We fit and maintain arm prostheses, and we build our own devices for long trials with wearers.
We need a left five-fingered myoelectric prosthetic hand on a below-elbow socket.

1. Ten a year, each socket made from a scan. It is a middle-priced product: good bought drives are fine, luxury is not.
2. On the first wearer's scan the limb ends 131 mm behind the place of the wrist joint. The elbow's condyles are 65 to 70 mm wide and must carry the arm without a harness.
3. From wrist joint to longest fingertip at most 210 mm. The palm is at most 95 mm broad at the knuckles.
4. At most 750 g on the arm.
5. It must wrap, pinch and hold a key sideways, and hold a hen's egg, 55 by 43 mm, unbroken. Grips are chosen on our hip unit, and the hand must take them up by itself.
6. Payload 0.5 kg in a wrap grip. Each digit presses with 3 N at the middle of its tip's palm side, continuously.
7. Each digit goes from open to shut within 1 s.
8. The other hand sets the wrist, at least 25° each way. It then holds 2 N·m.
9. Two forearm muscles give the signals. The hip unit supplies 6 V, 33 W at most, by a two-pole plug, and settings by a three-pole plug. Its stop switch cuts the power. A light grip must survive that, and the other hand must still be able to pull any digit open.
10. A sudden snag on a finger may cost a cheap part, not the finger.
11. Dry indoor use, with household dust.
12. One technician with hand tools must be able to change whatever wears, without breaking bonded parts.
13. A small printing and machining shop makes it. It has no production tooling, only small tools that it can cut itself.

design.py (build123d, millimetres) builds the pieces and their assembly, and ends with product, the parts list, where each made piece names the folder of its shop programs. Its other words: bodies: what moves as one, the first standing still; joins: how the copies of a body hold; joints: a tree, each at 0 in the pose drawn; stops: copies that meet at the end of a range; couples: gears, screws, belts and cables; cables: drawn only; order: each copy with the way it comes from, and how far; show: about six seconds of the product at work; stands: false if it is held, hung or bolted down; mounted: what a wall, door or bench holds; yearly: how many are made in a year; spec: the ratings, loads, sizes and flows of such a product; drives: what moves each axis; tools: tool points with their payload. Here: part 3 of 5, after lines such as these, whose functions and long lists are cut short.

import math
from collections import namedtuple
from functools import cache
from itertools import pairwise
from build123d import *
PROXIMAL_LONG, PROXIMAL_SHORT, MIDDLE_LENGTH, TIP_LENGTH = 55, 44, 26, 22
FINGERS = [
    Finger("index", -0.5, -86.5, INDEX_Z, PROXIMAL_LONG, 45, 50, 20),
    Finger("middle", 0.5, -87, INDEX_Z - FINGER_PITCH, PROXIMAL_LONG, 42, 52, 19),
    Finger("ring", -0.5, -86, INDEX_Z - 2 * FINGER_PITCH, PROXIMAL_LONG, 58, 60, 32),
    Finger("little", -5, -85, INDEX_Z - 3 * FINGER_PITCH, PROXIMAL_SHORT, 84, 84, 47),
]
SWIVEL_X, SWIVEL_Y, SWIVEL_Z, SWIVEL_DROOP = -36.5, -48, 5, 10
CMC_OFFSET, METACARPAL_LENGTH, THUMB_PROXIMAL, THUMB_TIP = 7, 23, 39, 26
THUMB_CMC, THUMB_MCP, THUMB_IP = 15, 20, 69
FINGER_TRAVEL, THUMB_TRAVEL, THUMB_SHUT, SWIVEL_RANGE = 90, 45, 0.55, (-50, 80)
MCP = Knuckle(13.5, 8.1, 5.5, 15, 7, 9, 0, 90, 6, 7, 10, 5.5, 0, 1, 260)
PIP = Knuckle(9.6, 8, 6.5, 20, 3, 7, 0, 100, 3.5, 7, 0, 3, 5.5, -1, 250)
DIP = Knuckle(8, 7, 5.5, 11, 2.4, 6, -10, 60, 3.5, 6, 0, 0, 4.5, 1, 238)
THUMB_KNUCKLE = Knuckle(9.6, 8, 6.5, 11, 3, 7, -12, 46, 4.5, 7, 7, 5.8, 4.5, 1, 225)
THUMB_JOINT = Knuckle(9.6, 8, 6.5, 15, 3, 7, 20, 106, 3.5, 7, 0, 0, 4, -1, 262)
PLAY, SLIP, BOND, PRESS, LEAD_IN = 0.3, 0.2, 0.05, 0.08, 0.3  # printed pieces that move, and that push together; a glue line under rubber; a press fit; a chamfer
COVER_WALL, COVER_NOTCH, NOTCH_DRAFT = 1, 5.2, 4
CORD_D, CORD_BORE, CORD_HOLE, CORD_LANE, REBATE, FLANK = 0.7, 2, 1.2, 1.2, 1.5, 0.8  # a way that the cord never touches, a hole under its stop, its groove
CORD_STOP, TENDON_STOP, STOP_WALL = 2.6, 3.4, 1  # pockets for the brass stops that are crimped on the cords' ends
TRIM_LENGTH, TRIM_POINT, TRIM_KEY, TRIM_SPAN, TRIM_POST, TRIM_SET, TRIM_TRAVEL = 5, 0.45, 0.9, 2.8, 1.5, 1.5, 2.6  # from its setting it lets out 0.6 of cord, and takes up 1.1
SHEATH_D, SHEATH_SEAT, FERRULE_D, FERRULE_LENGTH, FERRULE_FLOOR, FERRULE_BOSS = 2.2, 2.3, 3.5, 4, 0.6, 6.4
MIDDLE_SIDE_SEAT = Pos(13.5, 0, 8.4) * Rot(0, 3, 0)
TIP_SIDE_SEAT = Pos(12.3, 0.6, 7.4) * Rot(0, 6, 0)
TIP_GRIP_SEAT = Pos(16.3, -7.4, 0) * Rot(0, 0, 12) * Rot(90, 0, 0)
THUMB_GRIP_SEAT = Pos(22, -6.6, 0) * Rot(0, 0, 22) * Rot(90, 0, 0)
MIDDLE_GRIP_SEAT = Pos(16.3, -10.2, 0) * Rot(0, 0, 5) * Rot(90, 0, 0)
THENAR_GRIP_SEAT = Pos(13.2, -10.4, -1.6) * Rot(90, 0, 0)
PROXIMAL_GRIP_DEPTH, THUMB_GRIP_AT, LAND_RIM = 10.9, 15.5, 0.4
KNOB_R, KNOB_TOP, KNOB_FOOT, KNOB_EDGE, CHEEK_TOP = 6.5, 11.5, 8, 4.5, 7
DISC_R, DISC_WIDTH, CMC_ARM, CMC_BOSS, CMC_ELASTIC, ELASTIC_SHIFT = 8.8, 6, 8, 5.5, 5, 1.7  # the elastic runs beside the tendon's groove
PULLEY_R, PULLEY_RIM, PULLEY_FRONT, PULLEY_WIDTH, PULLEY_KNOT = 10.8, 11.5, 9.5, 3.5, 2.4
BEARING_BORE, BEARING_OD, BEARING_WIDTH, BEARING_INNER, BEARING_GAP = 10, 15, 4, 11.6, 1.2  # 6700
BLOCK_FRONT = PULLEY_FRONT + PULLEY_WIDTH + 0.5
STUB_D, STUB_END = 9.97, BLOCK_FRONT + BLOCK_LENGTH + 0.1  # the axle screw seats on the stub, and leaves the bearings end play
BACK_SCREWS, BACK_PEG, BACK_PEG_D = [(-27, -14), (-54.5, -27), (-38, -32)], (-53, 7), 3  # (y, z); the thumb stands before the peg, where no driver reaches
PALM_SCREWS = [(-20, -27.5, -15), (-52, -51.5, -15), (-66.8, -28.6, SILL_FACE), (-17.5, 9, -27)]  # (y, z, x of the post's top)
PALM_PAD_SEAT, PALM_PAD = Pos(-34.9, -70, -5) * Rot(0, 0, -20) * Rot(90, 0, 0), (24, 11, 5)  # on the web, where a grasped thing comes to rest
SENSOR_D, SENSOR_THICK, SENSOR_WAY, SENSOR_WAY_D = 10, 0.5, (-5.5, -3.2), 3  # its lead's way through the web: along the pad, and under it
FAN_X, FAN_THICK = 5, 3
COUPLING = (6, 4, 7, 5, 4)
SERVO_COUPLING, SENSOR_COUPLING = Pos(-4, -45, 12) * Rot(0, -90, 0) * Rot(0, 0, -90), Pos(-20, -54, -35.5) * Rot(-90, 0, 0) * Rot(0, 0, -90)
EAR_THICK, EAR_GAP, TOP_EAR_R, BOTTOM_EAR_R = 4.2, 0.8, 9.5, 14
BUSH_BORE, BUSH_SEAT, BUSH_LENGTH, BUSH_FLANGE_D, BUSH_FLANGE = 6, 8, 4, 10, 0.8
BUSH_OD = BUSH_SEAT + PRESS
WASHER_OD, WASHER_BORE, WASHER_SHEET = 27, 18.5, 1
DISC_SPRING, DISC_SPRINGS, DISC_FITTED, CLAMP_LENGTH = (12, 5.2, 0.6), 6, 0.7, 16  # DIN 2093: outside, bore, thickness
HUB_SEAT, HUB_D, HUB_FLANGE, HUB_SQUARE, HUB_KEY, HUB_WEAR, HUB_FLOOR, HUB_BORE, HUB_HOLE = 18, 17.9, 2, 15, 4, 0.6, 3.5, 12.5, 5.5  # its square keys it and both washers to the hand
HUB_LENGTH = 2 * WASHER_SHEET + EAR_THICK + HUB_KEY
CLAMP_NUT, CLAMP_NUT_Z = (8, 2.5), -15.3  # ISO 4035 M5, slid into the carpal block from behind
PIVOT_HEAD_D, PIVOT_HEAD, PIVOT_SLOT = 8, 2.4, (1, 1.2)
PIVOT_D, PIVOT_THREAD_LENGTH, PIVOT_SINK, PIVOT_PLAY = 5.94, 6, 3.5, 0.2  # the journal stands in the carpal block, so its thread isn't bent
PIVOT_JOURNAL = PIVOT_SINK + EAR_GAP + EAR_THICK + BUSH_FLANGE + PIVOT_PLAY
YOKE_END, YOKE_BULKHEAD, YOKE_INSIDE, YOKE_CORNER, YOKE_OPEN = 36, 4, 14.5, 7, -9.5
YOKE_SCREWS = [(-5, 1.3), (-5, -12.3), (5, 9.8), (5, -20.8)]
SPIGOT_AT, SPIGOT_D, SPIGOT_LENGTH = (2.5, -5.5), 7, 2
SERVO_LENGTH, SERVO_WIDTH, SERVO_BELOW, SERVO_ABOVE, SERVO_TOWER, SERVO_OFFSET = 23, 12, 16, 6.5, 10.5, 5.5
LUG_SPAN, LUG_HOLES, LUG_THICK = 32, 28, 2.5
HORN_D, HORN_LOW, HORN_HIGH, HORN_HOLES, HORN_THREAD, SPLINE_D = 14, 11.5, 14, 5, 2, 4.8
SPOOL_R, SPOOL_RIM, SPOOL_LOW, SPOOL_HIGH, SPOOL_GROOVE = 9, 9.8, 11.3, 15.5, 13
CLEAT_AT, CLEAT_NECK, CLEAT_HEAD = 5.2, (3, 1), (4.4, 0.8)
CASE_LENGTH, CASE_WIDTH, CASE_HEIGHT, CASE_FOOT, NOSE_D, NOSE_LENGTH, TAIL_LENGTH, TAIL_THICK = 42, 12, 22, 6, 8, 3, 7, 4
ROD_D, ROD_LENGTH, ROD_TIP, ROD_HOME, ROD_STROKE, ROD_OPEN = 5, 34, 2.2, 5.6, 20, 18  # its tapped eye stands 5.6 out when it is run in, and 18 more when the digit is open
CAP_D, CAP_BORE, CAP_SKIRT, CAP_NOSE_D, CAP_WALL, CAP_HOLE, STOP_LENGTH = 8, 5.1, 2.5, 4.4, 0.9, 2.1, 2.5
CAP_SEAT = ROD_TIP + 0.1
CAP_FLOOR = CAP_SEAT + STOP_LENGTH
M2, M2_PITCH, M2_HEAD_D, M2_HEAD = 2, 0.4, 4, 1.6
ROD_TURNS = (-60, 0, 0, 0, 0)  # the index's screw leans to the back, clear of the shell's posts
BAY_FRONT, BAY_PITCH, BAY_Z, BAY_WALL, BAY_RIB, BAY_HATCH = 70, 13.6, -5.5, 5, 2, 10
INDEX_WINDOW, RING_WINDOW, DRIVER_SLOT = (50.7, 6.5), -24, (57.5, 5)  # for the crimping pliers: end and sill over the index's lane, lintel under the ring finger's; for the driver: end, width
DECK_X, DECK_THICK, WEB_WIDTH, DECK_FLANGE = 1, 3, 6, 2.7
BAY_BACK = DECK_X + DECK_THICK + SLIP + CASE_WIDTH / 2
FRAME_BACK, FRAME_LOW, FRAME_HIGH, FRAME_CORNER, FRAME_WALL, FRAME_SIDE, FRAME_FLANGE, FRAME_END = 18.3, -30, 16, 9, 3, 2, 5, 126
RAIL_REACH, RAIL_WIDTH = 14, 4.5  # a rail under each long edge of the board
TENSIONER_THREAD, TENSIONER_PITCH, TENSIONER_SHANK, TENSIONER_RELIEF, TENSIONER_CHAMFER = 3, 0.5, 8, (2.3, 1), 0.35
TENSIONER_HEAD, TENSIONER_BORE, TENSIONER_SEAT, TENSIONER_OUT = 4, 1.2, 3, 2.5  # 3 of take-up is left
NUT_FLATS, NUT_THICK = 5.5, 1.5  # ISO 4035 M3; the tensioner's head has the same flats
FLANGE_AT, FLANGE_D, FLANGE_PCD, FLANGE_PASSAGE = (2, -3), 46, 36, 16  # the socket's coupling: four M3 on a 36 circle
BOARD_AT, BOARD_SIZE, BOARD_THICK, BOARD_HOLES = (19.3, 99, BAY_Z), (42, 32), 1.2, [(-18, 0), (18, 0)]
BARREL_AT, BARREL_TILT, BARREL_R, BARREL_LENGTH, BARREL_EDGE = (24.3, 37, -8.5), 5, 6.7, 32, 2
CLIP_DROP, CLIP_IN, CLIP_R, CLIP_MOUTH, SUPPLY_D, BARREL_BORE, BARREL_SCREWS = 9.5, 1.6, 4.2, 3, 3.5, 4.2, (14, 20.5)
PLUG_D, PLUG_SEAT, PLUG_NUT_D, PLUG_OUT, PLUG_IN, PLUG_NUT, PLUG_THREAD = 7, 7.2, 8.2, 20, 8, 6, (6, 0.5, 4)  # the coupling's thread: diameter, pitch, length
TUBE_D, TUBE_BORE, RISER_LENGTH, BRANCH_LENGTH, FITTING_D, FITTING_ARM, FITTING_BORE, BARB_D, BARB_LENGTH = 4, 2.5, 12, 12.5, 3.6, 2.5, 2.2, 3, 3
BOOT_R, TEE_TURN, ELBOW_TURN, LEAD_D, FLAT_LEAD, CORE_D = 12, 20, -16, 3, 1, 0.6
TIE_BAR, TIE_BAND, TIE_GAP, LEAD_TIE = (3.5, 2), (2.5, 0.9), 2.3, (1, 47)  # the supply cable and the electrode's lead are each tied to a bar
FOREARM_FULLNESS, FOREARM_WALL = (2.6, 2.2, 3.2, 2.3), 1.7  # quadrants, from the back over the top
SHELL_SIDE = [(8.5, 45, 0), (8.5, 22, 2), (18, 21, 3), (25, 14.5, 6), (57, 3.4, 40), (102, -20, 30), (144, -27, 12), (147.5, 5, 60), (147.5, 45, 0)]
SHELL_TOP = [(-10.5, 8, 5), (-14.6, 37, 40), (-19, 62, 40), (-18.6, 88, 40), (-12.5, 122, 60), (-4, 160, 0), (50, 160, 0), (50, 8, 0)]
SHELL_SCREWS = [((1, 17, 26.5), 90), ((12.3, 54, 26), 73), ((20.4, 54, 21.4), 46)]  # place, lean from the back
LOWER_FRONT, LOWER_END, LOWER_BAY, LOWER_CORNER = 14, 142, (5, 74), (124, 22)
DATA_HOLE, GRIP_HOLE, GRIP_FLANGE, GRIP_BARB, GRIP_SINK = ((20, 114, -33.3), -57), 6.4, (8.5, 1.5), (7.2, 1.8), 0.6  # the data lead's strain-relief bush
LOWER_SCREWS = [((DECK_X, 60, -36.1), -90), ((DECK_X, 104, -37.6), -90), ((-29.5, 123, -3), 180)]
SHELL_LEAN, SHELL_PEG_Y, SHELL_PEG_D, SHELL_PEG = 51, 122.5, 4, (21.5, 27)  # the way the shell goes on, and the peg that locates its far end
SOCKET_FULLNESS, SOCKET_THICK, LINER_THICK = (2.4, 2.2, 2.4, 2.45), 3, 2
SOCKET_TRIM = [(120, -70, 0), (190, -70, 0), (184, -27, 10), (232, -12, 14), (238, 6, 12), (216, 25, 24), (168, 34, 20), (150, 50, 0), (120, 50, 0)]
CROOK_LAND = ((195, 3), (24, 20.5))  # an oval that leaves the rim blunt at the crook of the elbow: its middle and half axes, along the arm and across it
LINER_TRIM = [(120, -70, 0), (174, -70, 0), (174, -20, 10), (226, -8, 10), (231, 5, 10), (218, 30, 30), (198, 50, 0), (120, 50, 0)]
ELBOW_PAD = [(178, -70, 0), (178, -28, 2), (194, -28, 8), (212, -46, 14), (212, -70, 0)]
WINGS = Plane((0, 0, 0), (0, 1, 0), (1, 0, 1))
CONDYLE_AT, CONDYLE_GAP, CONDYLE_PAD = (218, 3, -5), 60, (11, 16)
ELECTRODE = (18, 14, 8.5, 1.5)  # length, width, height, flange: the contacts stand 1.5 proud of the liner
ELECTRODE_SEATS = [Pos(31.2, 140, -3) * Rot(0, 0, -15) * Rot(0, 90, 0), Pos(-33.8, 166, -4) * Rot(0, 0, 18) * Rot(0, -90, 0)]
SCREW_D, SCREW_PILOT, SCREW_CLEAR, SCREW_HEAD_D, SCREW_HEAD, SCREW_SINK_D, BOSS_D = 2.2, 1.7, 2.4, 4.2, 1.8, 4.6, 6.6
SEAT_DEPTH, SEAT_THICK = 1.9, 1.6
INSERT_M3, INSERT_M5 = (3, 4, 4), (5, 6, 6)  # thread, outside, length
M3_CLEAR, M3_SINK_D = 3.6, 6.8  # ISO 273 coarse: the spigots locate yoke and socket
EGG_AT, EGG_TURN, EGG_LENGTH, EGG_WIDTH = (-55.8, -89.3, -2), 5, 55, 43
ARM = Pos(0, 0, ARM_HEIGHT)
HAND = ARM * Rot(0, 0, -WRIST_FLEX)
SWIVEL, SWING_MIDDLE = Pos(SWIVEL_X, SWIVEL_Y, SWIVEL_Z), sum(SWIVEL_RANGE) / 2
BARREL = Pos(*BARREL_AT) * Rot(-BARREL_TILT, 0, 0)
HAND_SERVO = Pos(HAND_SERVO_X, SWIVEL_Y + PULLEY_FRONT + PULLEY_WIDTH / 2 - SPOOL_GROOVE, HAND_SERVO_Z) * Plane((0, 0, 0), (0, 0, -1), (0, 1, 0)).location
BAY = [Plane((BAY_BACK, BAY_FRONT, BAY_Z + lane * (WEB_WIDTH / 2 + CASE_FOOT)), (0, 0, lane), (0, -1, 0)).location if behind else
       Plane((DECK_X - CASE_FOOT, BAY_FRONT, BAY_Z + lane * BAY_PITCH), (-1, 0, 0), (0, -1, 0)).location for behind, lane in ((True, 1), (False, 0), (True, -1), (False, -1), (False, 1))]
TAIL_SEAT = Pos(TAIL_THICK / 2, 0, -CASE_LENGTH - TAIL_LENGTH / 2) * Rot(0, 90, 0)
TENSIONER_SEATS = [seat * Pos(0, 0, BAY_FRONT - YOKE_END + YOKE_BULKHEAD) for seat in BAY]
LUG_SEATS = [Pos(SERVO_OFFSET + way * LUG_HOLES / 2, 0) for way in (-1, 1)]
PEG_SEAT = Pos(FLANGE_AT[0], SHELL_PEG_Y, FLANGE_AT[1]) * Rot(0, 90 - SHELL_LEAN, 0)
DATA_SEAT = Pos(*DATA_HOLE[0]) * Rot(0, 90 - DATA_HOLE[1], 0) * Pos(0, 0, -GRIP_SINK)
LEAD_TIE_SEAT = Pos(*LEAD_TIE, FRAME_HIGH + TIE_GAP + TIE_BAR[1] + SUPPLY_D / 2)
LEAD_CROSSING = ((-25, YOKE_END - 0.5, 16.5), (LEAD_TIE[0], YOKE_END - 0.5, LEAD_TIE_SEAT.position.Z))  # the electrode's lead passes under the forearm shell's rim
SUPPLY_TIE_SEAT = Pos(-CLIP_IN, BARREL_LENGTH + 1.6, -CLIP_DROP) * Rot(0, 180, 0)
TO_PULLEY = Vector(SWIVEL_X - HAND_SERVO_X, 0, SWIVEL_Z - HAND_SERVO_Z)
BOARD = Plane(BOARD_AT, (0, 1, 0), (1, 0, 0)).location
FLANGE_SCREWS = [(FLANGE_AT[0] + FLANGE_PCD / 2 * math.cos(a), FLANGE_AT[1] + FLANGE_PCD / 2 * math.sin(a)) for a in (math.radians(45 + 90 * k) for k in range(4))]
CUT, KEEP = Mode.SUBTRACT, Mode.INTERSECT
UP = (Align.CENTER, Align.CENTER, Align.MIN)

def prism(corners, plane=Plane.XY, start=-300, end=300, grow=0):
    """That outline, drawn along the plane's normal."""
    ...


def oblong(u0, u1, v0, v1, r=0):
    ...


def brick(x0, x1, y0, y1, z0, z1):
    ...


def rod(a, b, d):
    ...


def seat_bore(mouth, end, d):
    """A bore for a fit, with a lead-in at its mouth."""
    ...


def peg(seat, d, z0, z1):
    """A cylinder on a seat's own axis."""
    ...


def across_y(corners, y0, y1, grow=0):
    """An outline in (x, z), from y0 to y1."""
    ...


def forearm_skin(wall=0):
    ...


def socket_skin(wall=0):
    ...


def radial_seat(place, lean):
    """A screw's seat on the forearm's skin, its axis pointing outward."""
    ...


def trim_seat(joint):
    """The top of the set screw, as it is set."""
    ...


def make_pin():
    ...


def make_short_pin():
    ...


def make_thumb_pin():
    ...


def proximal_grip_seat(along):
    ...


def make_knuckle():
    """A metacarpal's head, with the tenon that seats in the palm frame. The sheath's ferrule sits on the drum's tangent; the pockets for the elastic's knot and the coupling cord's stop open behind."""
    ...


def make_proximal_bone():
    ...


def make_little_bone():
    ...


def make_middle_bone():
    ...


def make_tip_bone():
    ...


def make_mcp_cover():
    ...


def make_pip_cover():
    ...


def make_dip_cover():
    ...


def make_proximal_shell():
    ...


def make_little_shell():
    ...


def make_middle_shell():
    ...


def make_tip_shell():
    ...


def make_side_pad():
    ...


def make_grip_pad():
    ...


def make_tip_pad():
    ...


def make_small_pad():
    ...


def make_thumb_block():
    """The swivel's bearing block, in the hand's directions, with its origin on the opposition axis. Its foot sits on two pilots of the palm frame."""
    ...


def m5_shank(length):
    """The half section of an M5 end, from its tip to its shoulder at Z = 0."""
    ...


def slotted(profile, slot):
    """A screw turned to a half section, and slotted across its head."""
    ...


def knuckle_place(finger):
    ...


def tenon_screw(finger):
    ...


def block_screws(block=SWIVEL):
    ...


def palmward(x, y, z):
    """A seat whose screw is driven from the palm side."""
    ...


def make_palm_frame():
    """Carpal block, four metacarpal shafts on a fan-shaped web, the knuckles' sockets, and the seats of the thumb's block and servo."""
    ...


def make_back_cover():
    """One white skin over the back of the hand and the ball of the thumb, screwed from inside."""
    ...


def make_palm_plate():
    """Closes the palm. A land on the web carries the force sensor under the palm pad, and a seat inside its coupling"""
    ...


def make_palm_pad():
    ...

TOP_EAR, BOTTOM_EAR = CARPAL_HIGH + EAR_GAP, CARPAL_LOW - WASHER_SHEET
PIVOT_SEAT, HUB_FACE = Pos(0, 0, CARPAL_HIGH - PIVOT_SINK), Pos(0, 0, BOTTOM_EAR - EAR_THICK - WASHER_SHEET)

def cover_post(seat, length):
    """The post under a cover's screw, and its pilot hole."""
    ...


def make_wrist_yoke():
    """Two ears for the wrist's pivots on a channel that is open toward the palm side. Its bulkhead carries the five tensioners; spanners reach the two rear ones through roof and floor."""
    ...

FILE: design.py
def make_wrist_pivot():
    """The upper journal, which seats on its insert. Z = 0 at the journal's end."""
    head, top = PIVOT_HEAD_D / 2, PIVOT_JOURNAL + PIVOT_HEAD
    return slotted([(0, -PIVOT_THREAD_LENGTH), *m5_shank(PIVOT_THREAD_LENGTH), (PIVOT_D / 2, 0), (PIVOT_D / 2, PIVOT_JOURNAL), (head, PIVOT_JOURNAL),
                    (head, top - LEAD_IN), (head - LEAD_IN, top), (0, top)], PIVOT_SLOT)


def make_wrist_hub():
    """The lower journal and the clamp's pressure plate in one. It is square down to the flange, and turns in the ear on its round corners. The disc springs lie in its bore. Z = 0 on the flange's upper face"""
    r, flange, floor = HUB_D / 2, WASHER_OD / 2, HUB_LENGTH - HUB_FLOOR
    with BuildPart() as part:
        add(turned((HUB_BORE / 2, -HUB_FLANGE), (flange - LEAD_IN, -HUB_FLANGE), (flange, LEAD_IN - HUB_FLANGE), (flange, 0), (r, 0), (r, HUB_LENGTH - LEAD_IN), (r - LEAD_IN, HUB_LENGTH),
                   (HUB_HOLE / 2, HUB_LENGTH), (HUB_HOLE / 2, floor), (HUB_BORE / 2, floor)))
        with BuildSketch():
            Circle(flange)
            Rectangle(HUB_SQUARE, HUB_SQUARE, mode=CUT)
        extrude(amount=HUB_LENGTH, mode=CUT)
    return part.part


def make_wrist_bush():
    with BuildPart() as part:
        Cylinder(BUSH_FLANGE_D / 2, BUSH_FLANGE, align=UP)
        add(peg(Pos(), BUSH_OD, -BUSH_LENGTH, 0))
        chamfer(part.edges().sort_by(Axis.Z)[0], LEAD_IN)
        Hole(BUSH_BORE / 2)
    return part.part


def make_friction_washer():
    """Its hole fits the hub's square, so it turns with the hand and needs no glue."""
    with BuildPart() as part:
        Cylinder(WASHER_OD / 2, WASHER_SHEET, align=UP)
        with BuildSketch():
            Rectangle(HUB_SQUARE + SLIP, HUB_SQUARE + SLIP)
            Circle(WASHER_BORE / 2, mode=KEEP)
        extrude(amount=WASHER_SHEET, mode=CUT)
    return part.part


def barrel_screws():
    return [BARREL * palmward(FRAME_BACK - BARREL_AT[0] - 1.1, y, -CLIP_DROP / 2 - 0.2) for y in BARREL_SCREWS]


def tie_bar(seat, y0, y1, below=0):
    """The bar that a cable is tied to, under the cable's axis."""
    width, thick = TIE_BAR
    return seat * brick(-width / 2, width / 2, y0, y1, -SUPPLY_D / 2 - thick - below, -SUPPLY_D / 2)


def make_plug_barrel():
    """The white barrel at the wrist: the hand's plug sits in its mouth; the supply cable passes below it, and is tied to a bar behind. Both bores are slit, so the leads go in with their plugs on."""
    with BuildPart() as part:
        add(rod((0, 0, 0), (0, BARREL_LENGTH, 0), 2 * BARREL_R))
        fillet(part.edges().sort_by(Axis.Y)[0], BARREL_EDGE)
        with BuildSketch(Plane.XZ.offset(-BARREL_EDGE)):
            with Locations((-CLIP_IN, -CLIP_DROP)):
                Circle(CLIP_R)
            Polygon((-BARREL_R, 0), (-BARREL_R, -CLIP_DROP), (CLIP_R - CLIP_IN - 0.3, -CLIP_DROP - 1.4), (BARREL_R - 0.6, -2.6), align=None)
        extrude(amount=BARREL_EDGE - BARREL_LENGTH)
        add(brick(-20, FRAME_BACK - BARREL_AT[0], -1, 50, -20, 20), mode=CUT)
        add([tie_bar(SUPPLY_TIE_SEAT, -3, 1.5), tie_bar(SUPPLY_TIE_SEAT, 1.5, 2.7, 0.9)])
        add(seat_bore((0, 0, 0), (0, PLUG_IN, 0), PLUG_SEAT), mode=CUT)
        add(rod((0, 0, 0), (0, BARREL_LENGTH, 0), BARREL_BORE), mode=CUT)
        add(rod((-CLIP_IN, 0, -CLIP_DROP), (-CLIP_IN, BARREL_LENGTH, -CLIP_DROP), SUPPLY_D + PLAY), mode=CUT)
        add(brick(-BARREL_R, 0, 0, BARREL_LENGTH, -LEAD_D / 2 - SLIP, LEAD_D / 2 + SLIP), mode=CUT)  # toward the frame
        add(brick(-CLIP_IN - CLIP_MOUTH / 2, CLIP_MOUTH / 2 - CLIP_IN, 0, BARREL_LENGTH, -CLIP_DROP - 2 * CLIP_R, -CLIP_DROP), mode=CUT)  # underneath
        for seat in barrel_screws():
            add(peg(BARREL.inverse() * seat, SCREW_PILOT, -7.4, 0), mode=CUT)
    return part.part


# ================================================================ drive bay
def frame_section(deck=0, back=0, side=0):
    """The D section, less its three walls."""
    low, high = FRAME_LOW + side, FRAME_HIGH - side
    return [(DECK_X + deck, low, 0), (FRAME_BACK - back, low, FRAME_CORNER - back), (FRAME_BACK - back, high, FRAME_CORNER - back), (DECK_X + deck, high, 0)]

def make_drive_frame():
    """A flanged deck with a web behind it. Each actuator bears on a notched wall, and its rod runs in a lane of its own; the board lies on the web and two rails"""
    front, rear, wall, behind = YOKE_END + FRAME_FLANGE, FRAME_END - FRAME_FLANGE, BAY_FRONT - BAY_WALL, DECK_X + DECK_THICK
    lanes, web, over = BAY_PITCH + CASE_WIDTH / 2 + SLIP, WEB_WIDTH / 2, BAY_BACK + CASE_WIDTH / 2 + PLAY
    with BuildPart() as part:
        # behind the deck: a D-shaped tube at the wrist, open above and below where the two rear actuators go in, and where their tendons are crimped
        add(across_y(frame_section(), YOKE_END, BAY_FRONT))
        add(across_y(frame_section(DECK_THICK, FRAME_WALL, FRAME_SIDE), front, wall), mode=CUT)
        add(brick(behind, over, BAY_FRONT - BAY_HATCH, BAY_FRONT, BAY_Z + web + CASE_WIDTH, 40), mode=CUT)
        add(brick(behind, over, wall, BAY_FRONT, -40, BAY_Z - web - CASE_WIDTH), mode=CUT)
        add([brick(behind, 40, front, *INDEX_WINDOW, 40), brick(behind, 40, front, wall, -40, RING_WINDOW)], mode=CUT)
        add([brick(DECK_X, behind, BAY_FRONT, rear, FRAME_LOW, FRAME_HIGH), brick(behind, over, BAY_FRONT, rear, BAY_Z - web, BAY_Z + web)])
        add([brick(over, BOARD_AT[0], BAY_FRONT - 0.5, rear, *sorted((BAY_Z + side * RAIL_REACH, BAY_Z + side * (RAIL_REACH + RAIL_WIDTH)))) for side in (-1, 1)])
        # the palm side: a channel, with two ribs between the rods
        add(brick(YOKE_OPEN, DECK_X + 1, YOKE_END, rear, BAY_Z - lanes - DECK_FLANGE, BAY_Z + lanes + DECK_FLANGE))
        add([brick(YOKE_OPEN, DECK_X, y0, y1, BAY_Z - lanes, BAY_Z + lanes) for y0, y1 in ((front, wall), (BAY_FRONT, rear))], mode=CUT)
        add([brick(YOKE_OPEN, DECK_X, front, wall, BAY_Z + (side * BAY_PITCH - BAY_RIB) / 2, BAY_Z + (side * BAY_PITCH + BAY_RIB) / 2) for side in (-1, 1)])
        # the coupling to the socket
        add(across_y(oblong(YOKE_OPEN, BOARD_AT[0], FRAME_LOW, BAY_Z + lanes + DECK_FLANGE, 4), rear, FRAME_END))
        add(rod((FLANGE_AT[0], rear, FLANGE_AT[1]), (FLANGE_AT[0], FRAME_END, FLANGE_AT[1]), FLANGE_D))
        add(seat_bore((FLANGE_AT[0], FRAME_END, FLANGE_AT[1]), (FLANGE_AT[0], rear, FLANGE_AT[1]), FLANGE_PASSAGE), mode=CUT)
        add(seat_bore((SPIGOT_AT[0], YOKE_END, SPIGOT_AT[1]), (SPIGOT_AT[0], YOKE_END + SPIGOT_LENGTH + PLAY, SPIGOT_AT[1]), SPIGOT_D), mode=CUT)
        add([tie_bar(LEAD_TIE_SEAT, -2, 2), *(tie_bar(LEAD_TIE_SEAT, y, y + 2.5, TIE_GAP + 0.5) for y in (-4.2, 1.7))])
        posts, pilots = zip(*(cover_post(radial_seat(*screw), length) for screw, length in zip(SHELL_SCREWS[1:] + LOWER_SCREWS, (8.5, 7, 6.5, 7.5, 7))))
        add([*posts, peg(PEG_SEAT, BOSS_D, SHELL_PEG[0] - 2, SHELL_PEG[1])])
        add([peg(BOARD * Pos(u, v), BOSS_D - 1, -6.5, 0) for u, v in BOARD_HOLES] + [peg(seat * TAIL_SEAT, BOSS_D - 1, -CASE_FOOT - TAIL_THICK / 2 - 1, -TAIL_THICK) for seat in BAY])
        add([*pilots, PEG_SEAT * seat_bore((0, 0, SHELL_PEG[1]), (0, 0, SHELL_PEG[0] - 0.5), SHELL_PEG_D)], mode=CUT)
        add([peg(BOARD * Pos(u, v), SCREW_PILOT, -6, 0) for u, v in BOARD_HOLES] + [peg(seat * TAIL_SEAT, SCREW_PILOT, -TAIL_THICK - 6.2, 0) for seat in BAY], mode=CUT)
        notch = NOSE_D / 2 + SLIP / 2
        add([seat * prism(oblong(-notch, CASE_HEIGHT / 2, -notch, notch, notch - SLIP), Plane.XY, 0, BAY_WALL) for seat in BAY], mode=CUT)
        add([peg(seat, d, BAY_FRONT - front, end) for seat in BAY for d, end in ((M3_CLEAR, BAY_FRONT - YOKE_END), (CAP_NOSE_D + 2 * PLAY, ROD_HOME + ROD_STROKE + CAP_FLOOR + CAP_WALL + PLAY))], mode=CUT)
        (end, width), leaning = DRIVER_SLOT, BAY[0] * Rot(0, 0, ROD_TURNS[0])
        add([leaning * brick(0, reach, -width / 2, width / 2, start, BAY_FRONT - front) for reach, start in ((40, BAY_FRONT - end), (CAP_D / 2 + M2_HEAD + PLAY, NOSE_LENGTH))], mode=CUT)
        add([seat_bore((x, y, z), (x, y + inward * FRAME_FLANGE, z), INSERT_M3[1]) for places, y, inward in ((YOKE_SCREWS, YOKE_END, 1), (FLANGE_SCREWS, FRAME_END, -1)) for x, z in places], mode=CUT)
        for seat in barrel_screws():  # driven through the deck
            add([peg(seat, SCREW_CLEAR, -2, 0), peg(seat, SCREW_SINK_D, 0, 30)], mode=CUT)
    return part.part


def make_spool():
    """A grooved cup on the servo's horn. Both ends of the opposition cord come up through a notch in the rim and are tied round the cleat, so neither goes slack"""
    with BuildPart() as part:
        with BuildSketch(Plane.XZ):
            seat = HORN_D / 2 + 0.1
            Polygon((seat + 0.3, SPOOL_LOW), (SPOOL_RIM, SPOOL_LOW), (SPOOL_RIM, SPOOL_GROOVE - 0.8), (SPOOL_R - CORD_D / 2 - SLIP, SPOOL_GROOVE), (SPOOL_RIM, SPOOL_GROOVE + 0.8), (SPOOL_RIM, SPOOL_HIGH),
                    (SPLINE_D / 2, SPOOL_HIGH), (SPLINE_D / 2, HORN_HIGH), (seat, HORN_HIGH), (seat, SPOOL_LOW + 0.3), align=None)
        revolve(axis=Axis.Z)
        with PolarLocations(HORN_HOLES, 2, 90):
            Hole(SCREW_CLEAR / 2, 2 * SPOOL_HIGH)
        cleat = Pos(CLEAT_AT, 0, SPOOL_HIGH)
        add([peg(cleat, CLEAT_NECK[0], 0, CLEAT_NECK[1]), peg(cleat, CLEAT_HEAD[0], CLEAT_NECK[1], CLEAT_NECK[1] + CLEAT_HEAD[1])])
        add(brick(SPOOL_R - CORD_D, SPOOL_RIM + 1, -CORD_D - SLIP, CORD_D + SLIP, SPOOL_GROOVE, SPOOL_HIGH), mode=CUT)
    return part.part


def make_tensioner():
    """A hollow M3 screw: the sheath seats in its hexagon head; backing it out takes up the tendon's slack, and a thin nut locks it"""
    neck, relief = TENSIONER_RELIEF
    with BuildPart() as part:
        with BuildSketch():
            RegularPolygon(NUT_FLATS / 2, 6, major_radius=False)
        extrude(amount=TENSIONER_HEAD)
        add(peg(Pos(), neck, -relief, 0))
        add(peg(Pos(), TENSIONER_THREAD, -TENSIONER_SHANK, -relief))
        chamfer(part.edges().sort_by(Axis.Z)[0], TENSIONER_CHAMFER)
        with Locations((0, 0, TENSIONER_HEAD)):
            CounterBoreHole(TENSIONER_BORE / 2, SHEATH_SEAT / 2, TENSIONER_SEAT)
    return part.part


def make_tendon_cap():
    """Slides over a rod's end. The tendon enters by its nose, and its stop lies in a chamber that the rod closes, so a slack tendon stays in. Z = 0 on the screw's axis"""
    r, bore, nose, shoulder, front = CAP_D / 2, CAP_BORE / 2, CAP_NOSE_D / 2, CAP_SEAT + CAP_WALL, CAP_FLOOR + CAP_WALL
    with BuildPart() as part:
        add(turned((bore + LEAD_IN, -CAP_SKIRT), (r, -CAP_SKIRT), (r, shoulder), (nose, shoulder), (nose, front - LEAD_IN), (nose - LEAD_IN, front), (CORD_HOLE / 2, front),
                   (CORD_HOLE / 2, CAP_FLOOR), (CORD_STOP / 2, CAP_FLOOR), (CORD_STOP / 2, CAP_SEAT), (bore, CAP_SEAT), (bore, LEAD_IN - CAP_SKIRT)))
        add(rod((-r, 0, 0), (r, 0, 0), CAP_HOLE), mode=CUT)
    return part.part


def make_board():
    with BuildPart() as part:
        with BuildSketch():
            RectangleRounded(*BOARD_SIZE, 2)
            with Locations(*BOARD_HOLES):
                Circle(SCREW_CLEAR / 2, mode=CUT)
        extrude(amount=BOARD_THICK)
    return part.part


# ================================================================ forearm shell, lower cover, socket
def shell_part(grow=0):
    return prism(SHELL_SIDE, Plane.YZ, grow=grow) & prism(SHELL_TOP, grow=grow)


def screw_seats(screws):
    """Inner pads, and the counterbored holes through them."""
    seats = [radial_seat(*screw) for screw in screws]
    return ([peg(seat, BOSS_D, -SEAT_DEPTH - SEAT_THICK, -1) for seat in seats],
            [peg(seat, d, z, 3) for seat in seats for d, z in ((SCREW_CLEAR, -5), (SCREW_SINK_D, -SEAT_DEPTH))])


def make_forearm_shell():
    pads, holes = screw_seats(SHELL_SCREWS)
    with BuildPart() as part:
        add(forearm_skin())
        add(shell_part(), mode=KEEP)
        add(forearm_skin(FOREARM_WALL), mode=CUT)
        add(pads)
        add(peg(PEG_SEAT, BOSS_D, SHELL_PEG[1], 50) & forearm_skin(FOREARM_WALL / 2))
        add(peg(PEG_SEAT, SHELL_PEG_D - PLAY, *SHELL_PEG))
        add(rod(*LEAD_CROSSING, LEAD_D + 2 * PLAY), mode=CUT)
        for hole in holes:
            add(hole, mode=CUT)
    return part.part


def make_lower_cover():
    """Closes the drive bay from the palm side and below"""
    pads, holes = screw_seats(LOWER_SCREWS)
    with BuildPart() as part:
        add(forearm_skin())
        add(brick(-60, 60, LOWER_FRONT, LOWER_END, -60, 60), mode=KEEP)
        add(shell_part(PLAY), mode=CUT)
        add(prism([(LOWER_BAY[0] + 2, 0, 0), (LOWER_BAY[0] + 2, LOWER_BAY[1] - 14, 6), (18, LOWER_BAY[1], 4), (60, LOWER_BAY[1], 0), (60, 0, 0)]), mode=CUT)
        add(prism([(0, 6, 0), (38, 6, 10), (50, 26, 0), (50, 60, 0), (0, 60, 0)], Plane.YZ), mode=CUT)  # the electrode's lead enters here
        add(prism([(LOWER_CORNER[0] - 16, 40, 0), (*LOWER_CORNER, 6), (LOWER_END + 1, LOWER_CORNER[1], 0), (LOWER_END + 1, 40, 0)], Plane.YZ), mode=CUT)  # lets it off past the socket
        add(forearm_skin(FOREARM_WALL), mode=CUT)
        add(pads + [peg(DATA_SEAT, GRIP_FLANGE[0] + 2.5, -FOREARM_WALL, -0.4)])
        for hole in holes + [peg(DATA_SEAT, GRIP_HOLE, -5, 0), peg(DATA_SEAT, GRIP_FLANGE[0] + 0.5, 0, 3)]:
            add(hole, mode=CUT)
    return part.part


def electrode_window(seat, grow):
    length, width, _, _ = ELECTRODE
    return prism(oblong(-width / 2, width / 2, -length / 2, length / 2, 3), Plane(seat), -12, 0.01, grow)


def make_socket():
    """Shaped to the wearer's limb, with a wing over each side of the elbow."""
    length, width, _, flange = ELECTRODE
    with BuildPart() as part:
        add(socket_skin())
        for seat in ELECTRODE_SEATS:
            add(prism(oblong(-width / 2, width / 2, -length / 2, length / 2, 3), Plane(seat), -6, 0, flange))
            add(prism(oblong(-width / 2, width / 2, -length / 2, length / 2, 3), Plane(seat), 0, 6, flange + 0.5), mode=CUT)
        add(prism(SOCKET_TRIM, WINGS), mode=KEEP)
        add(socket_skin(SOCKET_THICK), mode=CUT)
        (along, across), half_axes = CROOK_LAND
        with BuildSketch(Plane(WINGS.from_local_coords((along, 0, across)), WINGS.x_dir, WINGS.y_dir)):
            Ellipse(*half_axes)
        extrude(amount=50, mode=CUT)
        for seat in ELECTRODE_SEATS:
            add(electrode_window(seat, SLIP), mode=CUT)
        with Locations(*[Pos(x, FRAME_END + SOCKET_THICK, z) * Rot(-90, 0, 0) for x, z in FLANGE_SCREWS]):
            CounterSinkHole(M3_CLEAR / 2, M3_SINK_D / 2, SOCKET_THICK, 90)
        add(rod((FLANGE_AT[0], FRAME_END - 2, FLANGE_AT[1]), (FLANGE_AT[0], FRAME_END + 1, FLANGE_AT[1]), FLANGE_PASSAGE - 0.2))
    return part.part


# ================================================================ bought pieces
def make_liner():
    """Trimmed to the socket, and punched for the electrodes and for the key of each coupling screw."""
    with BuildPart() as part:
        add(socket_skin(SOCKET_THICK + BOND))
        add(prism(LINER_TRIM, WINGS), mode=KEEP)
        add(socket_skin(SOCKET_THICK + LINER_THICK), mode=CUT)
        for seat in ELECTRODE_SEATS:
            add(electrode_window(seat, 1), mode=CUT)
        add([rod((x, FRAME_END, z), (x, FRAME_END + 7, z), 7) for x, z in FLANGE_SCREWS], mode=CUT)
    return part.part


def make_elbow_pad():
    with BuildPart() as part:
        add(socket_skin(SOCKET_THICK + BOND))
        add(prism(ELBOW_PAD, WINGS), mode=KEEP)
        add(socket_skin(SOCKET_THICK + LINER_THICK + 1), mode=CUT)
    return part.part


def make_condyle_pad(side):
    """Skived to the liner of the wing on that side."""
    (y, crook, middle), (radius, depth) = CONDYLE_AT, CONDYLE_PAD
    with BuildPart() as part:
        with BuildSketch(Plane.XZ):
            Ellipse(radius, depth)
            split(bisect_by=Plane.YZ)
        revolve(axis=Axis.Z)
    return (WINGS * Pos(y, crook, middle + side * (CONDYLE_GAP / 2 + depth)) * part.part) & socket_skin(SOCKET_THICK + LINER_THICK + BOND)


def make_electrode():
    length, width, height, flange = ELECTRODE
    with BuildPart() as part:
        add(prism(oblong(-width / 2, width / 2, -length / 2, length / 2, 3), Plane.XY, 1 - height, 0))
        add(prism(oblong(-width / 2, width / 2, -length / 2, length / 2, 3), Plane.XY, 0, 1, flange))
        with Locations(*[(0, y, 0.5 - height) for y in (-6, 0, 6)]):
            Box(width - 4, 3, 0.5, align=UP)  # the three skin contacts
    return part.part


def make_servo():
    """Z = 0 under the lugs, on the output's axis."""
    with BuildPart() as part:
        add(prism(oblong(SERVO_OFFSET - SERVO_LENGTH / 2, SERVO_OFFSET + SERVO_LENGTH / 2, -SERVO_WIDTH / 2, SERVO_WIDTH / 2, 1), Plane.XY, -SERVO_BELOW, SERVO_ABOVE))
        with BuildSketch():
            with Locations((SERVO_OFFSET, 0)):
                RectangleRounded(LUG_SPAN, SERVO_WIDTH - 4, 1)
            with Locations(*LUG_SEATS):
                Circle(SCREW_CLEAR / 2, mode=CUT)
        extrude(amount=LUG_THICK)
        Cylinder(SERVO_WIDTH / 2 - 0.2, SERVO_TOWER, align=UP)
        with Locations((SERVO_OFFSET + 1, 0)):
            Cylinder(2.6, SERVO_TOWER - 1, align=UP)
        add(peg(Pos(), SPLINE_D + 0.06, SERVO_ABOVE, SERVO_TOWER), mode=CUT)
    return part.part


def make_servo_horn():
    """The splined output with its aluminium horn and centre screw."""
    with BuildPart() as part:
        add(peg(Pos(), SPLINE_D, SERVO_ABOVE + BOND, HORN_LOW))
        add(peg(Pos(), 7, SERVO_TOWER + BOND, HORN_LOW))
        add(peg(Pos(), HORN_D, HORN_LOW, HORN_HIGH))
        add(peg(Pos(), SPLINE_D - 0.8, HORN_HIGH, HORN_HIGH + 1.3))
        with PolarLocations(HORN_HOLES, 2, 90):
            Hole(HORN_THREAD / 2, 2 * HORN_HIGH)
    return part.part


def make_actuator():
    """Z = 0 on the case's front face, on the rod's axis; X points to the motor's side."""
    half, round_at = CASE_WIDTH / 2, CASE_HEIGHT - CASE_FOOT - CASE_WIDTH / 2
    with BuildPart() as part:
        with BuildSketch():
            with Locations((round_at, 0)):
                Circle(half)
                Rectangle(round_at + CASE_FOOT, CASE_WIDTH, align=(Align.MAX, Align.CENTER))
        extrude(amount=-CASE_LENGTH)
        Cylinder(NOSE_D / 2, NOSE_LENGTH, align=UP)
        add(brick(-TAIL_THICK / 2, TAIL_THICK / 2, -TAIL_LENGTH / 2, TAIL_LENGTH / 2, -CASE_LENGTH - TAIL_LENGTH, -CASE_LENGTH))
        add([peg(TAIL_SEAT, SCREW_CLEAR, -TAIL_THICK, 0), peg(Pos(), ROD_D + 0.06, ROD_HOME + ROD_TIP - ROD_LENGTH, NOSE_LENGTH)], mode=CUT)
    return part.part


def make_actuator_rod():
    """Z = 0 in its tapped eye."""
    with BuildPart() as part:
        add(peg(Pos(), ROD_D, ROD_TIP - ROD_LENGTH, ROD_TIP))
        add(rod((-ROD_D, 0, 0), (ROD_D, 0, 0), M2), mode=CUT)
    return part.part


def turned(*profile):
    """A round piece from its half section (r, z)."""
    with BuildPart() as part:
        with BuildSketch(Plane.XZ):
            Polygon(*profile, align=None)
        revolve(axis=Axis.Z)
    return part.part


def ring(bore, outside, z0, z1):
    return turned((bore / 2, z0), (outside / 2, z0), (outside / 2, z1), (bore / 2, z1))


def cross_screw(profile):
    with BuildPart() as part:
        add(turned(*profile))
        with Locations((0, 0, 0.9)):
            for turn in (0, 90):
                Box(2.2, 0.5, 1, rotation=(0, 0, turn), align=UP, mode=CUT)
    return part.part


def make_tapping_screw(length):
    r, head = SCREW_D / 2, SCREW_HEAD_D / 2
    return cross_screw([(0, -length), (0.2, -length), (r, 1.76 - length), (r, 0), (head, 0), (head, 1.06), (1.4, SCREW_HEAD), (0, SCREW_HEAD)])


def make_pan_screw(length):
    r, head = M2 / 2, M2_HEAD_D / 2
    return cross_screw([(0, -length), (r - 0.25, -length), (r, 0.25 - length), (r, 0), (head, 0), (head, 0.7), (1.2, M2_HEAD), (0, M2_HEAD)])


def socket_screw(profile, top, key):
    with BuildPart() as part:
        add(turned(*profile))
        with BuildSketch(Plane.XY.offset(top)):
            RegularPolygon(key / 2, 6, major_radius=False)
        extrude(amount=-1.3, mode=CUT)
    return part.part


def make_trim_screw():
    """Z = 0 on its top."""
    r = M2 / 2
    with BuildPart() as part:
        with BuildSketch(Plane.XZ):
            with BuildLine():
                Polyline((0, -TRIM_LENGTH), (0, 0), (r, 0), (r, TRIM_POINT - TRIM_LENGTH))
                TangentArc((0, -TRIM_LENGTH), (r, TRIM_POINT - TRIM_LENGTH), tangent=(1, 0))
            make_face()
        revolve(axis=Axis.Z)
        with BuildSketch():
            RegularPolygon(TRIM_KEY / 2, 6, major_radius=False)
        extrude(amount=-1.5, mode=CUT)
    return part.part


def make_thin_nut(thread, flats, thick):
    with BuildPart() as part:
        with BuildSketch():
            RegularPolygon(flats / 2, 6, major_radius=False, rotation=30)
            Circle(thread / 2, mode=CUT)
        extrude(amount=thick)
    return part.part


def make_disc_spring():
    """As it is squeezed in the stack."""
    outside, bore, thick = DISC_SPRING
    return turned((bore / 2, DISC_FITTED - thick), (outside / 2, 0), (outside / 2, thick), (bore / 2, DISC_FITTED))


def make_ferrule():
    """The cap on a sheath's end. Z = 0 on its nose."""
    r, seat = FERRULE_D / 2, SHEATH_SEAT / 2
    return turned((CORD_HOLE / 2, 0), (r - LEAD_IN, 0), (r, LEAD_IN), (r, FERRULE_LENGTH), (seat, FERRULE_LENGTH), (seat, FERRULE_FLOOR), (CORD_HOLE / 2, FERRULE_FLOOR))


def coupling_nose(grow=0):
    """One corner is cut off, as a key."""
    width, height, _, _, nose = COUPLING
    u, v = width / 2 - 0.7, height / 2 - 0.7
    return prism([(-u, -v, 0), (u, -v, 0), (u, v - 0.8, 0), (u - 0.8, v, 0), (-u, v, 0)], Plane.XY, -nose, 0, grow)


def make_lead_socket():
    width, height, length, _, _ = COUPLING
    with BuildPart() as part:
        add(brick(-width / 2, width / 2, -height / 2, height / 2, -length, 0))
        add(coupling_nose(), mode=CUT)
    return part.part


def make_lead_plug():
    width, height, _, length, _ = COUPLING
    with BuildPart() as part:
        Box(width - 0.4, height - 0.4, length, align=UP)
        add(coupling_nose(PRESS / 4))
    return part.part


def make_cable_tie():
    """Drawn up round a cable, which lies on Y, and the bar under it."""
    (bar, thick), (width, band), r = TIE_BAR, TIE_BAND, SUPPLY_D / 2
    loop = [(-bar / 2, -r - thick, 0), (bar / 2, -r - thick, 0), (bar / 2, r, r - 0.1), (-bar / 2, r, r - 0.1)]
    with BuildPart() as part:
        add(across_y(loop, -width / 2, width / 2, band))
        add(brick(bar / 2 + 0.1, bar / 2 + 3.2, -width / 2 - 0.2, width / 2 + 0.2, -r - 1.5, r - 1.5))
        add(across_y(loop, -width, width), mode=CUT)
    return part.part


def make_cord_grip():
    """A strain-relief bush, snapped through the lower cover. Z = 0 under its flange."""
    bore, hole, (flange, high), (barb, nose) = LEAD_D / 2, GRIP_HOLE / 2 - BOND, GRIP_FLANGE, GRIP_BARB
    inside = -FOREARM_WALL - BOND
    return turned((bore, high), (flange / 2 - 0.6, high), (flange / 2, 0), (hole, 0), (hole, inside), (barb / 2, inside), (hole - 0.5, inside - nose), (bore, inside - nose))


def make_hand_socket():
    """The fixed half of a keyed five-pole round connector."""
    r, bore, (thread, _, length), neck = PLUG_D / 2, TUBE_BORE / 2, PLUG_THREAD, PLUG_OUT - PLUG_NUT
    ribs = [p for z in (3, 6, 9) for p in ((r, z), (r - 0.4, z + 0.3), (r - 0.4, z + 0.8), (r, z + 1.1))]
    return turned((bore, -PLUG_IN), (r, -PLUG_IN), *ribs, (r, neck), (thread / 2, neck), (thread / 2, neck + length), (bore, neck + length))


def make_hand_plug():
    """The free half, in the same place."""
    nut, bore, (thread, _, length), neck = PLUG_NUT_D / 2, TUBE_BORE / 2, PLUG_THREAD, PLUG_OUT - PLUG_NUT
    with BuildPart() as part:
        add(turned((thread / 2, neck), (nut, neck), (nut, PLUG_OUT - 1), (nut - 1, PLUG_OUT), (bore, PLUG_OUT), (bore, neck + length + 0.5), (thread / 2, neck + length + 0.5)))
        with BuildSketch(Plane.XY.offset(PLUG_OUT)):
            Circle(TUBE_D / 2)
            Circle(bore, mode=CUT)
        revolve(axis=Axis((-BOOT_R, 0, PLUG_OUT), (0, -1, 0)), revolution_arc=TEE_TURN)
        add(Pos(-BOOT_R, 0, PLUG_OUT) * Rot(0, -TEE_TURN, 0) * Pos(BOOT_R, 0) * ring(BARB_D - BOND, TUBE_D, 0, BARB_LENGTH))
    return part.part


def fitting(*ways):
    """A white barbed fitting for the black conduit, with an arm along each way."""
    with BuildPart() as part:
        Sphere(FITTING_D / 2 + 0.2)
        for way in ways:
            add(rod((0, 0, 0), Vector(way) * FITTING_ARM, FITTING_D))
            add(rod((0, 0, 0), Vector(way) * (FITTING_ARM + BARB_LENGTH), BARB_D))
        for way in ways:
            add(rod((0, 0, 0), Vector(way) * (FITTING_ARM + BARB_LENGTH), FITTING_BORE), mode=CUT)
        Sphere(FITTING_BORE / 2 + 0.1, mode=CUT)
    return part.part


def make_hip_plug():
    return turned((0, 0), (2.6, 0), (4, 8), (4, 20), (2.75, 20), (2.75, 29), (0, 29))


def make_egg():
    r, blunt = EGG_WIDTH / 2, 0.45 * EGG_LENGTH
    with BuildPart() as part:
        with BuildSketch():
            with BuildLine():
                EllipticalCenterArc((0, 0), EGG_LENGTH - blunt, r, start_angle=0, arc_size=90)
                EllipticalCenterArc((0, 0), blunt, r, start_angle=90, arc_size=90)
                Line((-blunt, 0), (EGG_LENGTH - blunt, 0))
            make_face()
        revolve(axis=Axis.X)
    return part.part


# ================================================================ places
def finger_links(finger):
    knuckle = HAND * knuckle_place(finger)
    proximal = knuckle * Rot(0, 0, -finger.mcp)
    middle = proximal * Pos(finger.length, 0) * Rot(0, 0, -finger.pip)
    return knuckle, proximal, middle, middle * Pos(MIDDLE_LENGTH, 0) * Rot(0, 0, -finger.dip)


KNUCKLES, PROXIMALS, MIDDLES, TIPS = zip(*map(finger_links, FINGERS))
THUMB_SWIVEL = HAND * SWIVEL * Rot(0, 180 - SWIVEL_DROOP, 0)
THUMB_1 = THUMB_SWIVEL * Pos(CMC_OFFSET, 0) * Rot(0, 0, -THUMB_CMC)
THUMB_2 = THUMB_1 * Pos(METACARPAL_LENGTH, 0) * Rot(0, 0, -THUMB_MCP)
THUMB_3 = THUMB_2 * Pos(THUMB_PROXIMAL, 0) * Rot(0, 0, -THUMB_IP)
TO_ELBOW, TO_HAND = Rot(-90, 0, 0), Rot(90, 0, 0)
SERVO, ACTUATORS = HAND * HAND_SERVO, [ARM * seat for seat in BAY]
BEARINGS = [HAND * SWIVEL * Pos(0, y, 0) * TO_ELBOW for y in (BLOCK_FRONT, BLOCK_FRONT + BEARING_WIDTH + BEARING_GAP)]


def pin_head(link, joint, lower=-1, wall=COVER_WALL + BOND):
    """A pin's place: its head bears on the fork's lower cheek."""
    return link * Rot(90 - 90 * lower, 0, 0) * Pos(0, 0, joint.half - wall)


PINS = [pin_head(link, MCP) for link in PROXIMALS] + [pin_head(link, PIP) for link in MIDDLES] + [pin_head(THUMB_3, THUMB_JOINT, 1)]
SHORT_PINS, THUMB_PINS = [pin_head(link, DIP) for link in TIPS], [THUMB_1 * Pos(0, 0, KNOB_FOOT), pin_head(THUMB_2, THUMB_KNUCKLE, 1, 0)]
FERRULES = [link * Pos(FERRULE_LENGTH - 1 - MCP.tail, -MCP.drum) * Rot(0, -90, 0) for link in KNUCKLES]
SIDE_PADS = [link * MIDDLE_SIDE_SEAT for link in MIDDLES] + [link * TIP_SIDE_SEAT for link in TIPS]
SMALL_PADS = [link * MIDDLE_GRIP_SEAT for link in MIDDLES] + [THUMB_1 * THENAR_GRIP_SEAT]
GRIP_PADS = [link * proximal_grip_seat(f.length / 2 + 1.5) for link, f in zip(PROXIMALS, FINGERS)] + [THUMB_2 * proximal_grip_seat(THUMB_GRIP_AT)]
TIP_PADS = [tip * TIP_GRIP_SEAT for tip in TIPS] + [THUMB_3 * THUMB_GRIP_SEAT]
TRIM_SCREWS = ([link * trim_seat(MCP) for link in KNUCKLES] + [link * Pos(f.length, 0) * trim_seat(PIP) for link, f in zip(PROXIMALS, FINGERS)]
               + [THUMB_SWIVEL * Pos(CMC_OFFSET, 0) * trim_seat(None), THUMB_1 * Pos(METACARPAL_LENGTH, 0) * trim_seat(THUMB_KNUCKLE)])
TEE = ARM * BARREL * Pos(-BOOT_R, -PLUG_OUT) * Rot(0, 0, -TEE_TURN) * Pos(BOOT_R, -BARB_LENGTH - FITTING_ARM)
ELBOW = TEE * Pos(0, 0, RISER_LENGTH + 2 * FITTING_ARM) * Rot(0, 0, ELBOW_TURN)
INLET = TEE * Pos(0, -BRANCH_LENGTH - 2 * FITTING_ARM) * Plane((0, 0, 0), (0, 0, 1), (1, 0, 0)).location
COUPLINGS = [HAND * SERVO_COUPLING, HAND * SENSOR_COUPLING]
SPRING_FLOOR = HAND * HUB_FACE * Pos(0, 0, HUB_LENGTH - HUB_FLOOR) * Rot(180, 0, 0)
SPRINGS = [SPRING_FLOOR * Pos(0, 0, (k + 1 - k % 2) * DISC_FITTED) * Rot(180 * (1 - k % 2), 0, 0) for k in range(DISC_SPRINGS)]
WASHERS = [HAND * Pos(0, 0, BOTTOM_EAR), HAND * HUB_FACE]
SEATED = Pos(0, 0, -SEAT_DEPTH)
SCREWS = {  # 2.2 x 6.5, by what they hold
    "palm plate": [HAND * palmward(top - SEAT_THICK, y, z) for y, z, top in PALM_SCREWS],
    "barrel": [ARM * seat for seat in barrel_screws()],
    "board": [ARM * BOARD * Pos(u, v, BOARD_THICK) for u, v in BOARD_HOLES],
    "forearm shell": [ARM * radial_seat(*screw) * SEATED for screw in SHELL_SCREWS],
    "lower cover": [ARM * radial_seat(*screw) * SEATED for screw in LOWER_SCREWS],
}

LONG_SCREWS = {  # 2.2 x 9.5
    "actuator": [place * TAIL_SEAT for place in ACTUATORS],
    "hand servo": [SERVO * seat * Rot(180, 0, 0) for seat in LUG_SEATS],
    "knuckle": [HAND * tenon_screw(finger) for finger in FINGERS],
    "thumb block": [HAND * seat for seat in block_screws()],
    "back cover": [HAND * palmward(FAN_X, y, z) for y, z in BACK_SCREWS],
}
TENSIONER_FACES = [ARM * seat for seat in TENSIONER_SEATS]
STUB_FACE = THUMB_SWIVEL * Pos(0, STUB_END, 0) * TO_ELBOW
# How far each digit stands shut, and the tendon that a radian of its first joint takes: the thumb's runs on to its second joint
SHUT, THUMB_RATIO = [f.mcp / FINGER_TRAVEL for f in FINGERS] + [THUMB_SHUT], CMC_BOSS / THUMB_KNUCKLE.sheave
TRAVELS, TENDON_ARMS = [FINGER_TRAVEL] * 4 + [THUMB_TRAVEL], [MCP.drum] * 4 + [CMC_ARM + THUMB_RATIO * THUMB_KNUCKLE.drum]
ROD_IN = [round(math.radians(shut * travel) * arm, 2) for shut, travel, arm in zip(SHUT, TRAVELS, TENDON_ARMS)]
RODS = [place * Pos(0, 0, ROD_HOME + ROD_OPEN - drawn) * Rot(0, 0, turn) for place, drawn, turn in zip(ACTUATORS, ROD_IN, ROD_TURNS)]
SHEAR_SCREWS = [place * Pos(CAP_D / 2, 0) * Rot(0, 90, 0) for place in RODS]
# In the middle of the thumb's swing the spool's notch faces away from the pulley
LOOP_LINE, LOOP_RATIO = SERVO * Rot(0, 0, math.degrees(math.atan2(TO_PULLEY.X, TO_PULLEY.Z))), PULLEY_R / SPOOL_R
SPOOL = LOOP_LINE * Rot(0, 0, -SWING_MIDDLE * LOOP_RATIO)
SPOOL_SCREWS = [SPOOL * Pos(0, way * HORN_HOLES, SPOOL_HIGH) for way in (-1, 1)]
SUPPLY_END, DATA_END = Plane((92, 89, 4), z_dir=(-0.55, 0.83, 0)).location, Plane((62, 117, 4), z_dir=(-0.6, -0.8, 0)).location

if __name__ == "__main__":
    knuckle, mcp_cover, pip_cover, dip_cover = make_knuckle(), make_mcp_cover(), make_pip_cover(), make_dip_cover()
    proximal_bone, middle_bone, tip_bone = make_proximal_bone(), make_middle_bone(), make_tip_bone()
    long_shell, middle_shell, tip_shell, side_pad, grip_pad = make_proximal_shell(), make_middle_shell(), make_tip_shell(), make_side_pad(), make_grip_pad()
    actuator, actuator_rod, tensioner, ferrule, electrode = make_actuator(), make_actuator_rod(), make_tensioner(), make_ferrule(), make_electrode()
    washer, disc_spring, pin, short_pin, thumb_pin, small_pad = make_friction_washer(), make_disc_spring(), make_pin(), make_short_pin(), make_thumb_pin(), make_small_pad()
    screw, long_screw, lock_nut = make_tapping_screw(6.5), make_tapping_screw(9.5), make_thin_nut(TENSIONER_THREAD, NUT_FLATS, NUT_THICK)
    cable_tie, hip_plug, lead_socket, lead_plug = make_cable_tie(), make_hip_plug(), make_lead_socket(), make_lead_plug()
    spool_screw, shear_screw, tendon_cap = make_pan_screw(4), make_pan_screw(CAP_D), make_tendon_cap()
    tip_pad, trim_screw = make_tip_pad(), make_trim_screw()
    clamp_screw = socket_screw([(0, -CLAMP_LENGTH), (1.9, -CLAMP_LENGTH), (2.5, 0.6 - CLAMP_LENGTH), (2.5, 0), (4.75, 0), (4.75, 0.41), (4.3, 1.1), (1.9, 2.75), (0, 2.75)], 2.75, 3)
    sunk_screw = socket_screw([(0, -8), (1.2, -8), (1.5, -7.7), (1.5, -1.86), (3.36, 0), (0, 0)], 0, 2)
    elbow = fitting((0, -1, 0), (0, 0, -1))
    insert_m3, insert_m5 = (ring(thread, outside, -length, 0) for thread, outside, length in (INSERT_M3, INSERT_M5))
    inner_ring, outer_ring = ring(BEARING_BORE, BEARING_INNER, 0, BEARING_WIDTH), ring(BEARING_INNER + 0.1, BEARING_OD, 0, BEARING_WIDTH)
    assembly = Compound(children=[
        ARM * make_drive_frame(),  # Drive frame-1
        ARM * make_wrist_yoke(),  # Wrist yoke-1
        ARM * make_socket(),  # Socket-1
        ARM * make_liner(),  # Liner-1
        ARM * make_elbow_pad(),  # Elbow pad-1
        ARM * make_condyle_pad(1),  # Outer condyle pad-1
        ARM * make_condyle_pad(-1),  # Inner condyle pad-1
        *[ARM * seat * electrode for seat in ELECTRODE_SEATS],  # Electrode
        ARM * make_forearm_shell(),  # Forearm shell-1
        ARM * make_lower_cover(),  # Lower cover-1
        ARM * BOARD * make_board(),  # Board-1
        *[place * actuator for place in ACTUATORS],  # Actuator
        *[place * actuator_rod for place in RODS],  # Actuator rod
        *[place * tendon_cap for place in RODS],  # Tendon cap
        *[place * shear_screw for place in SHEAR_SCREWS],  # Shear screw
        SERVO * make_servo(),  # Servo-1
        SPOOL * make_servo_horn(),  # Servo horn-1
        SPOOL * make_spool(),  # Spool-1
        *[face * Pos(0, 0, TENSIONER_OUT) * tensioner for face in TENSIONER_FACES],  # Tensioner
        *[face * lock_nut for face in TENSIONER_FACES],  # Lock nut
        *[place * ferrule for place in FERRULES],  # Ferrule
        *[ARM * seat * cable_tie for seat in (LEAD_TIE_SEAT, BARREL * SUPPLY_TIE_SEAT * Rot(0, 0, 180))],  # Cable tie
        ARM * DATA_SEAT * make_cord_grip(),  # Cord grip-1
        ARM * BARREL * make_plug_barrel(),  # Plug barrel-1
        ARM * BARREL * TO_HAND * make_hand_socket(),  # Hand socket-1
        ARM * BARREL * TO_HAND * make_hand_plug(),  # Hand plug-1
        TEE * fitting((0, 1, 0), (0, -1, 0), (0, 0, 1)),  # Tee-1
        TEE * ring(TUBE_BORE, TUBE_D, FITTING_ARM, FITTING_ARM + RISER_LENGTH),  # Riser-1
        TEE * TO_HAND * ring(TUBE_BORE, TUBE_D, FITTING_ARM, FITTING_ARM + BRANCH_LENGTH),  # Branch-1
        *[place * elbow for place in (ELBOW, INLET)],  # Elbow
        *[place * lead_socket for place in COUPLINGS],  # Lead socket
        *[place * lead_plug for place in COUPLINGS],  # Lead plug
        HAND * PIVOT_SEAT * make_wrist_pivot(),  # Wrist pivot-1
        ARM * Pos(0, 0, TOP_EAR + EAR_THICK) * make_wrist_bush(),  # Wrist bush-1
        HAND * HUB_FACE * make_wrist_hub(),  # Wrist hub-1
        *[place * washer for place in WASHERS],  # Friction washer
        *[place * disc_spring for place in SPRINGS],  # Disc spring
        SPRING_FLOOR * Pos(0, 0, DISC_SPRINGS * DISC_FITTED) * clamp_screw,  # Clamp screw-1
        HAND * Pos(0, 0, CLAMP_NUT_Z) * make_thin_nut(INSERT_M5[0], *CLAMP_NUT),  # Clamp nut-1
        HAND * make_palm_frame(),  # Palm frame-1
        HAND * make_back_cover(),  # Back cover-1
        HAND * make_palm_plate(),  # Palm plate-1
        HAND * PALM_PAD_SEAT * make_palm_pad(),  # Palm pad-1
        HAND * PALM_PAD_SEAT * turned((0, 0), (0, -SENSOR_THICK), (SENSOR_D / 2, -SENSOR_THICK), (SENSOR_D / 2, 0)),  # Force sensor-1
        *[link * knuckle for link in KNUCKLES],  # Knuckle
        *[link * mcp_cover for link in KNUCKLES],  # MCP cover
        *[link * proximal_bone for link in PROXIMALS[:3]],  # Proximal bone
        *[link * long_shell for link in PROXIMALS[:3]],  # Proximal shell
        PROXIMALS[3] * make_little_bone(),  # Little bone-1
        PROXIMALS[3] * make_little_shell(),  # Little shell-1
        *[link * Pos(finger.length, 0) * pip_cover for link, finger in zip(PROXIMALS, FINGERS)],  # PIP cover
        *[link * middle_bone for link in MIDDLES],  # Middle bone
        *[link * middle_shell for link in MIDDLES],  # Middle shell
        *[link * Pos(MIDDLE_LENGTH, 0) * dip_cover for link in MIDDLES],  # DIP cover
        *[link * tip_bone for link in TIPS],  # Tip bone
        *[link * tip_shell for link in TIPS],  # Tip shell
        *[place * side_pad for place in SIDE_PADS],  # Side pad
        *[place * small_pad for place in SMALL_PADS],  # Small pad
        *[place * grip_pad for place in GRIP_PADS],  # Grip pad
        *[place * tip_pad for place in TIP_PADS],  # Tip pad
        *[place * trim_screw for place in TRIM_SCREWS],  # Trim screw
        HAND * SWIVEL * make_thumb_block(),  # Thumb block-1
        *[place * inner_ring for place in BEARINGS],  # Bearing inner
        *[place * outer_ring for place in BEARINGS],  # Bearing outer
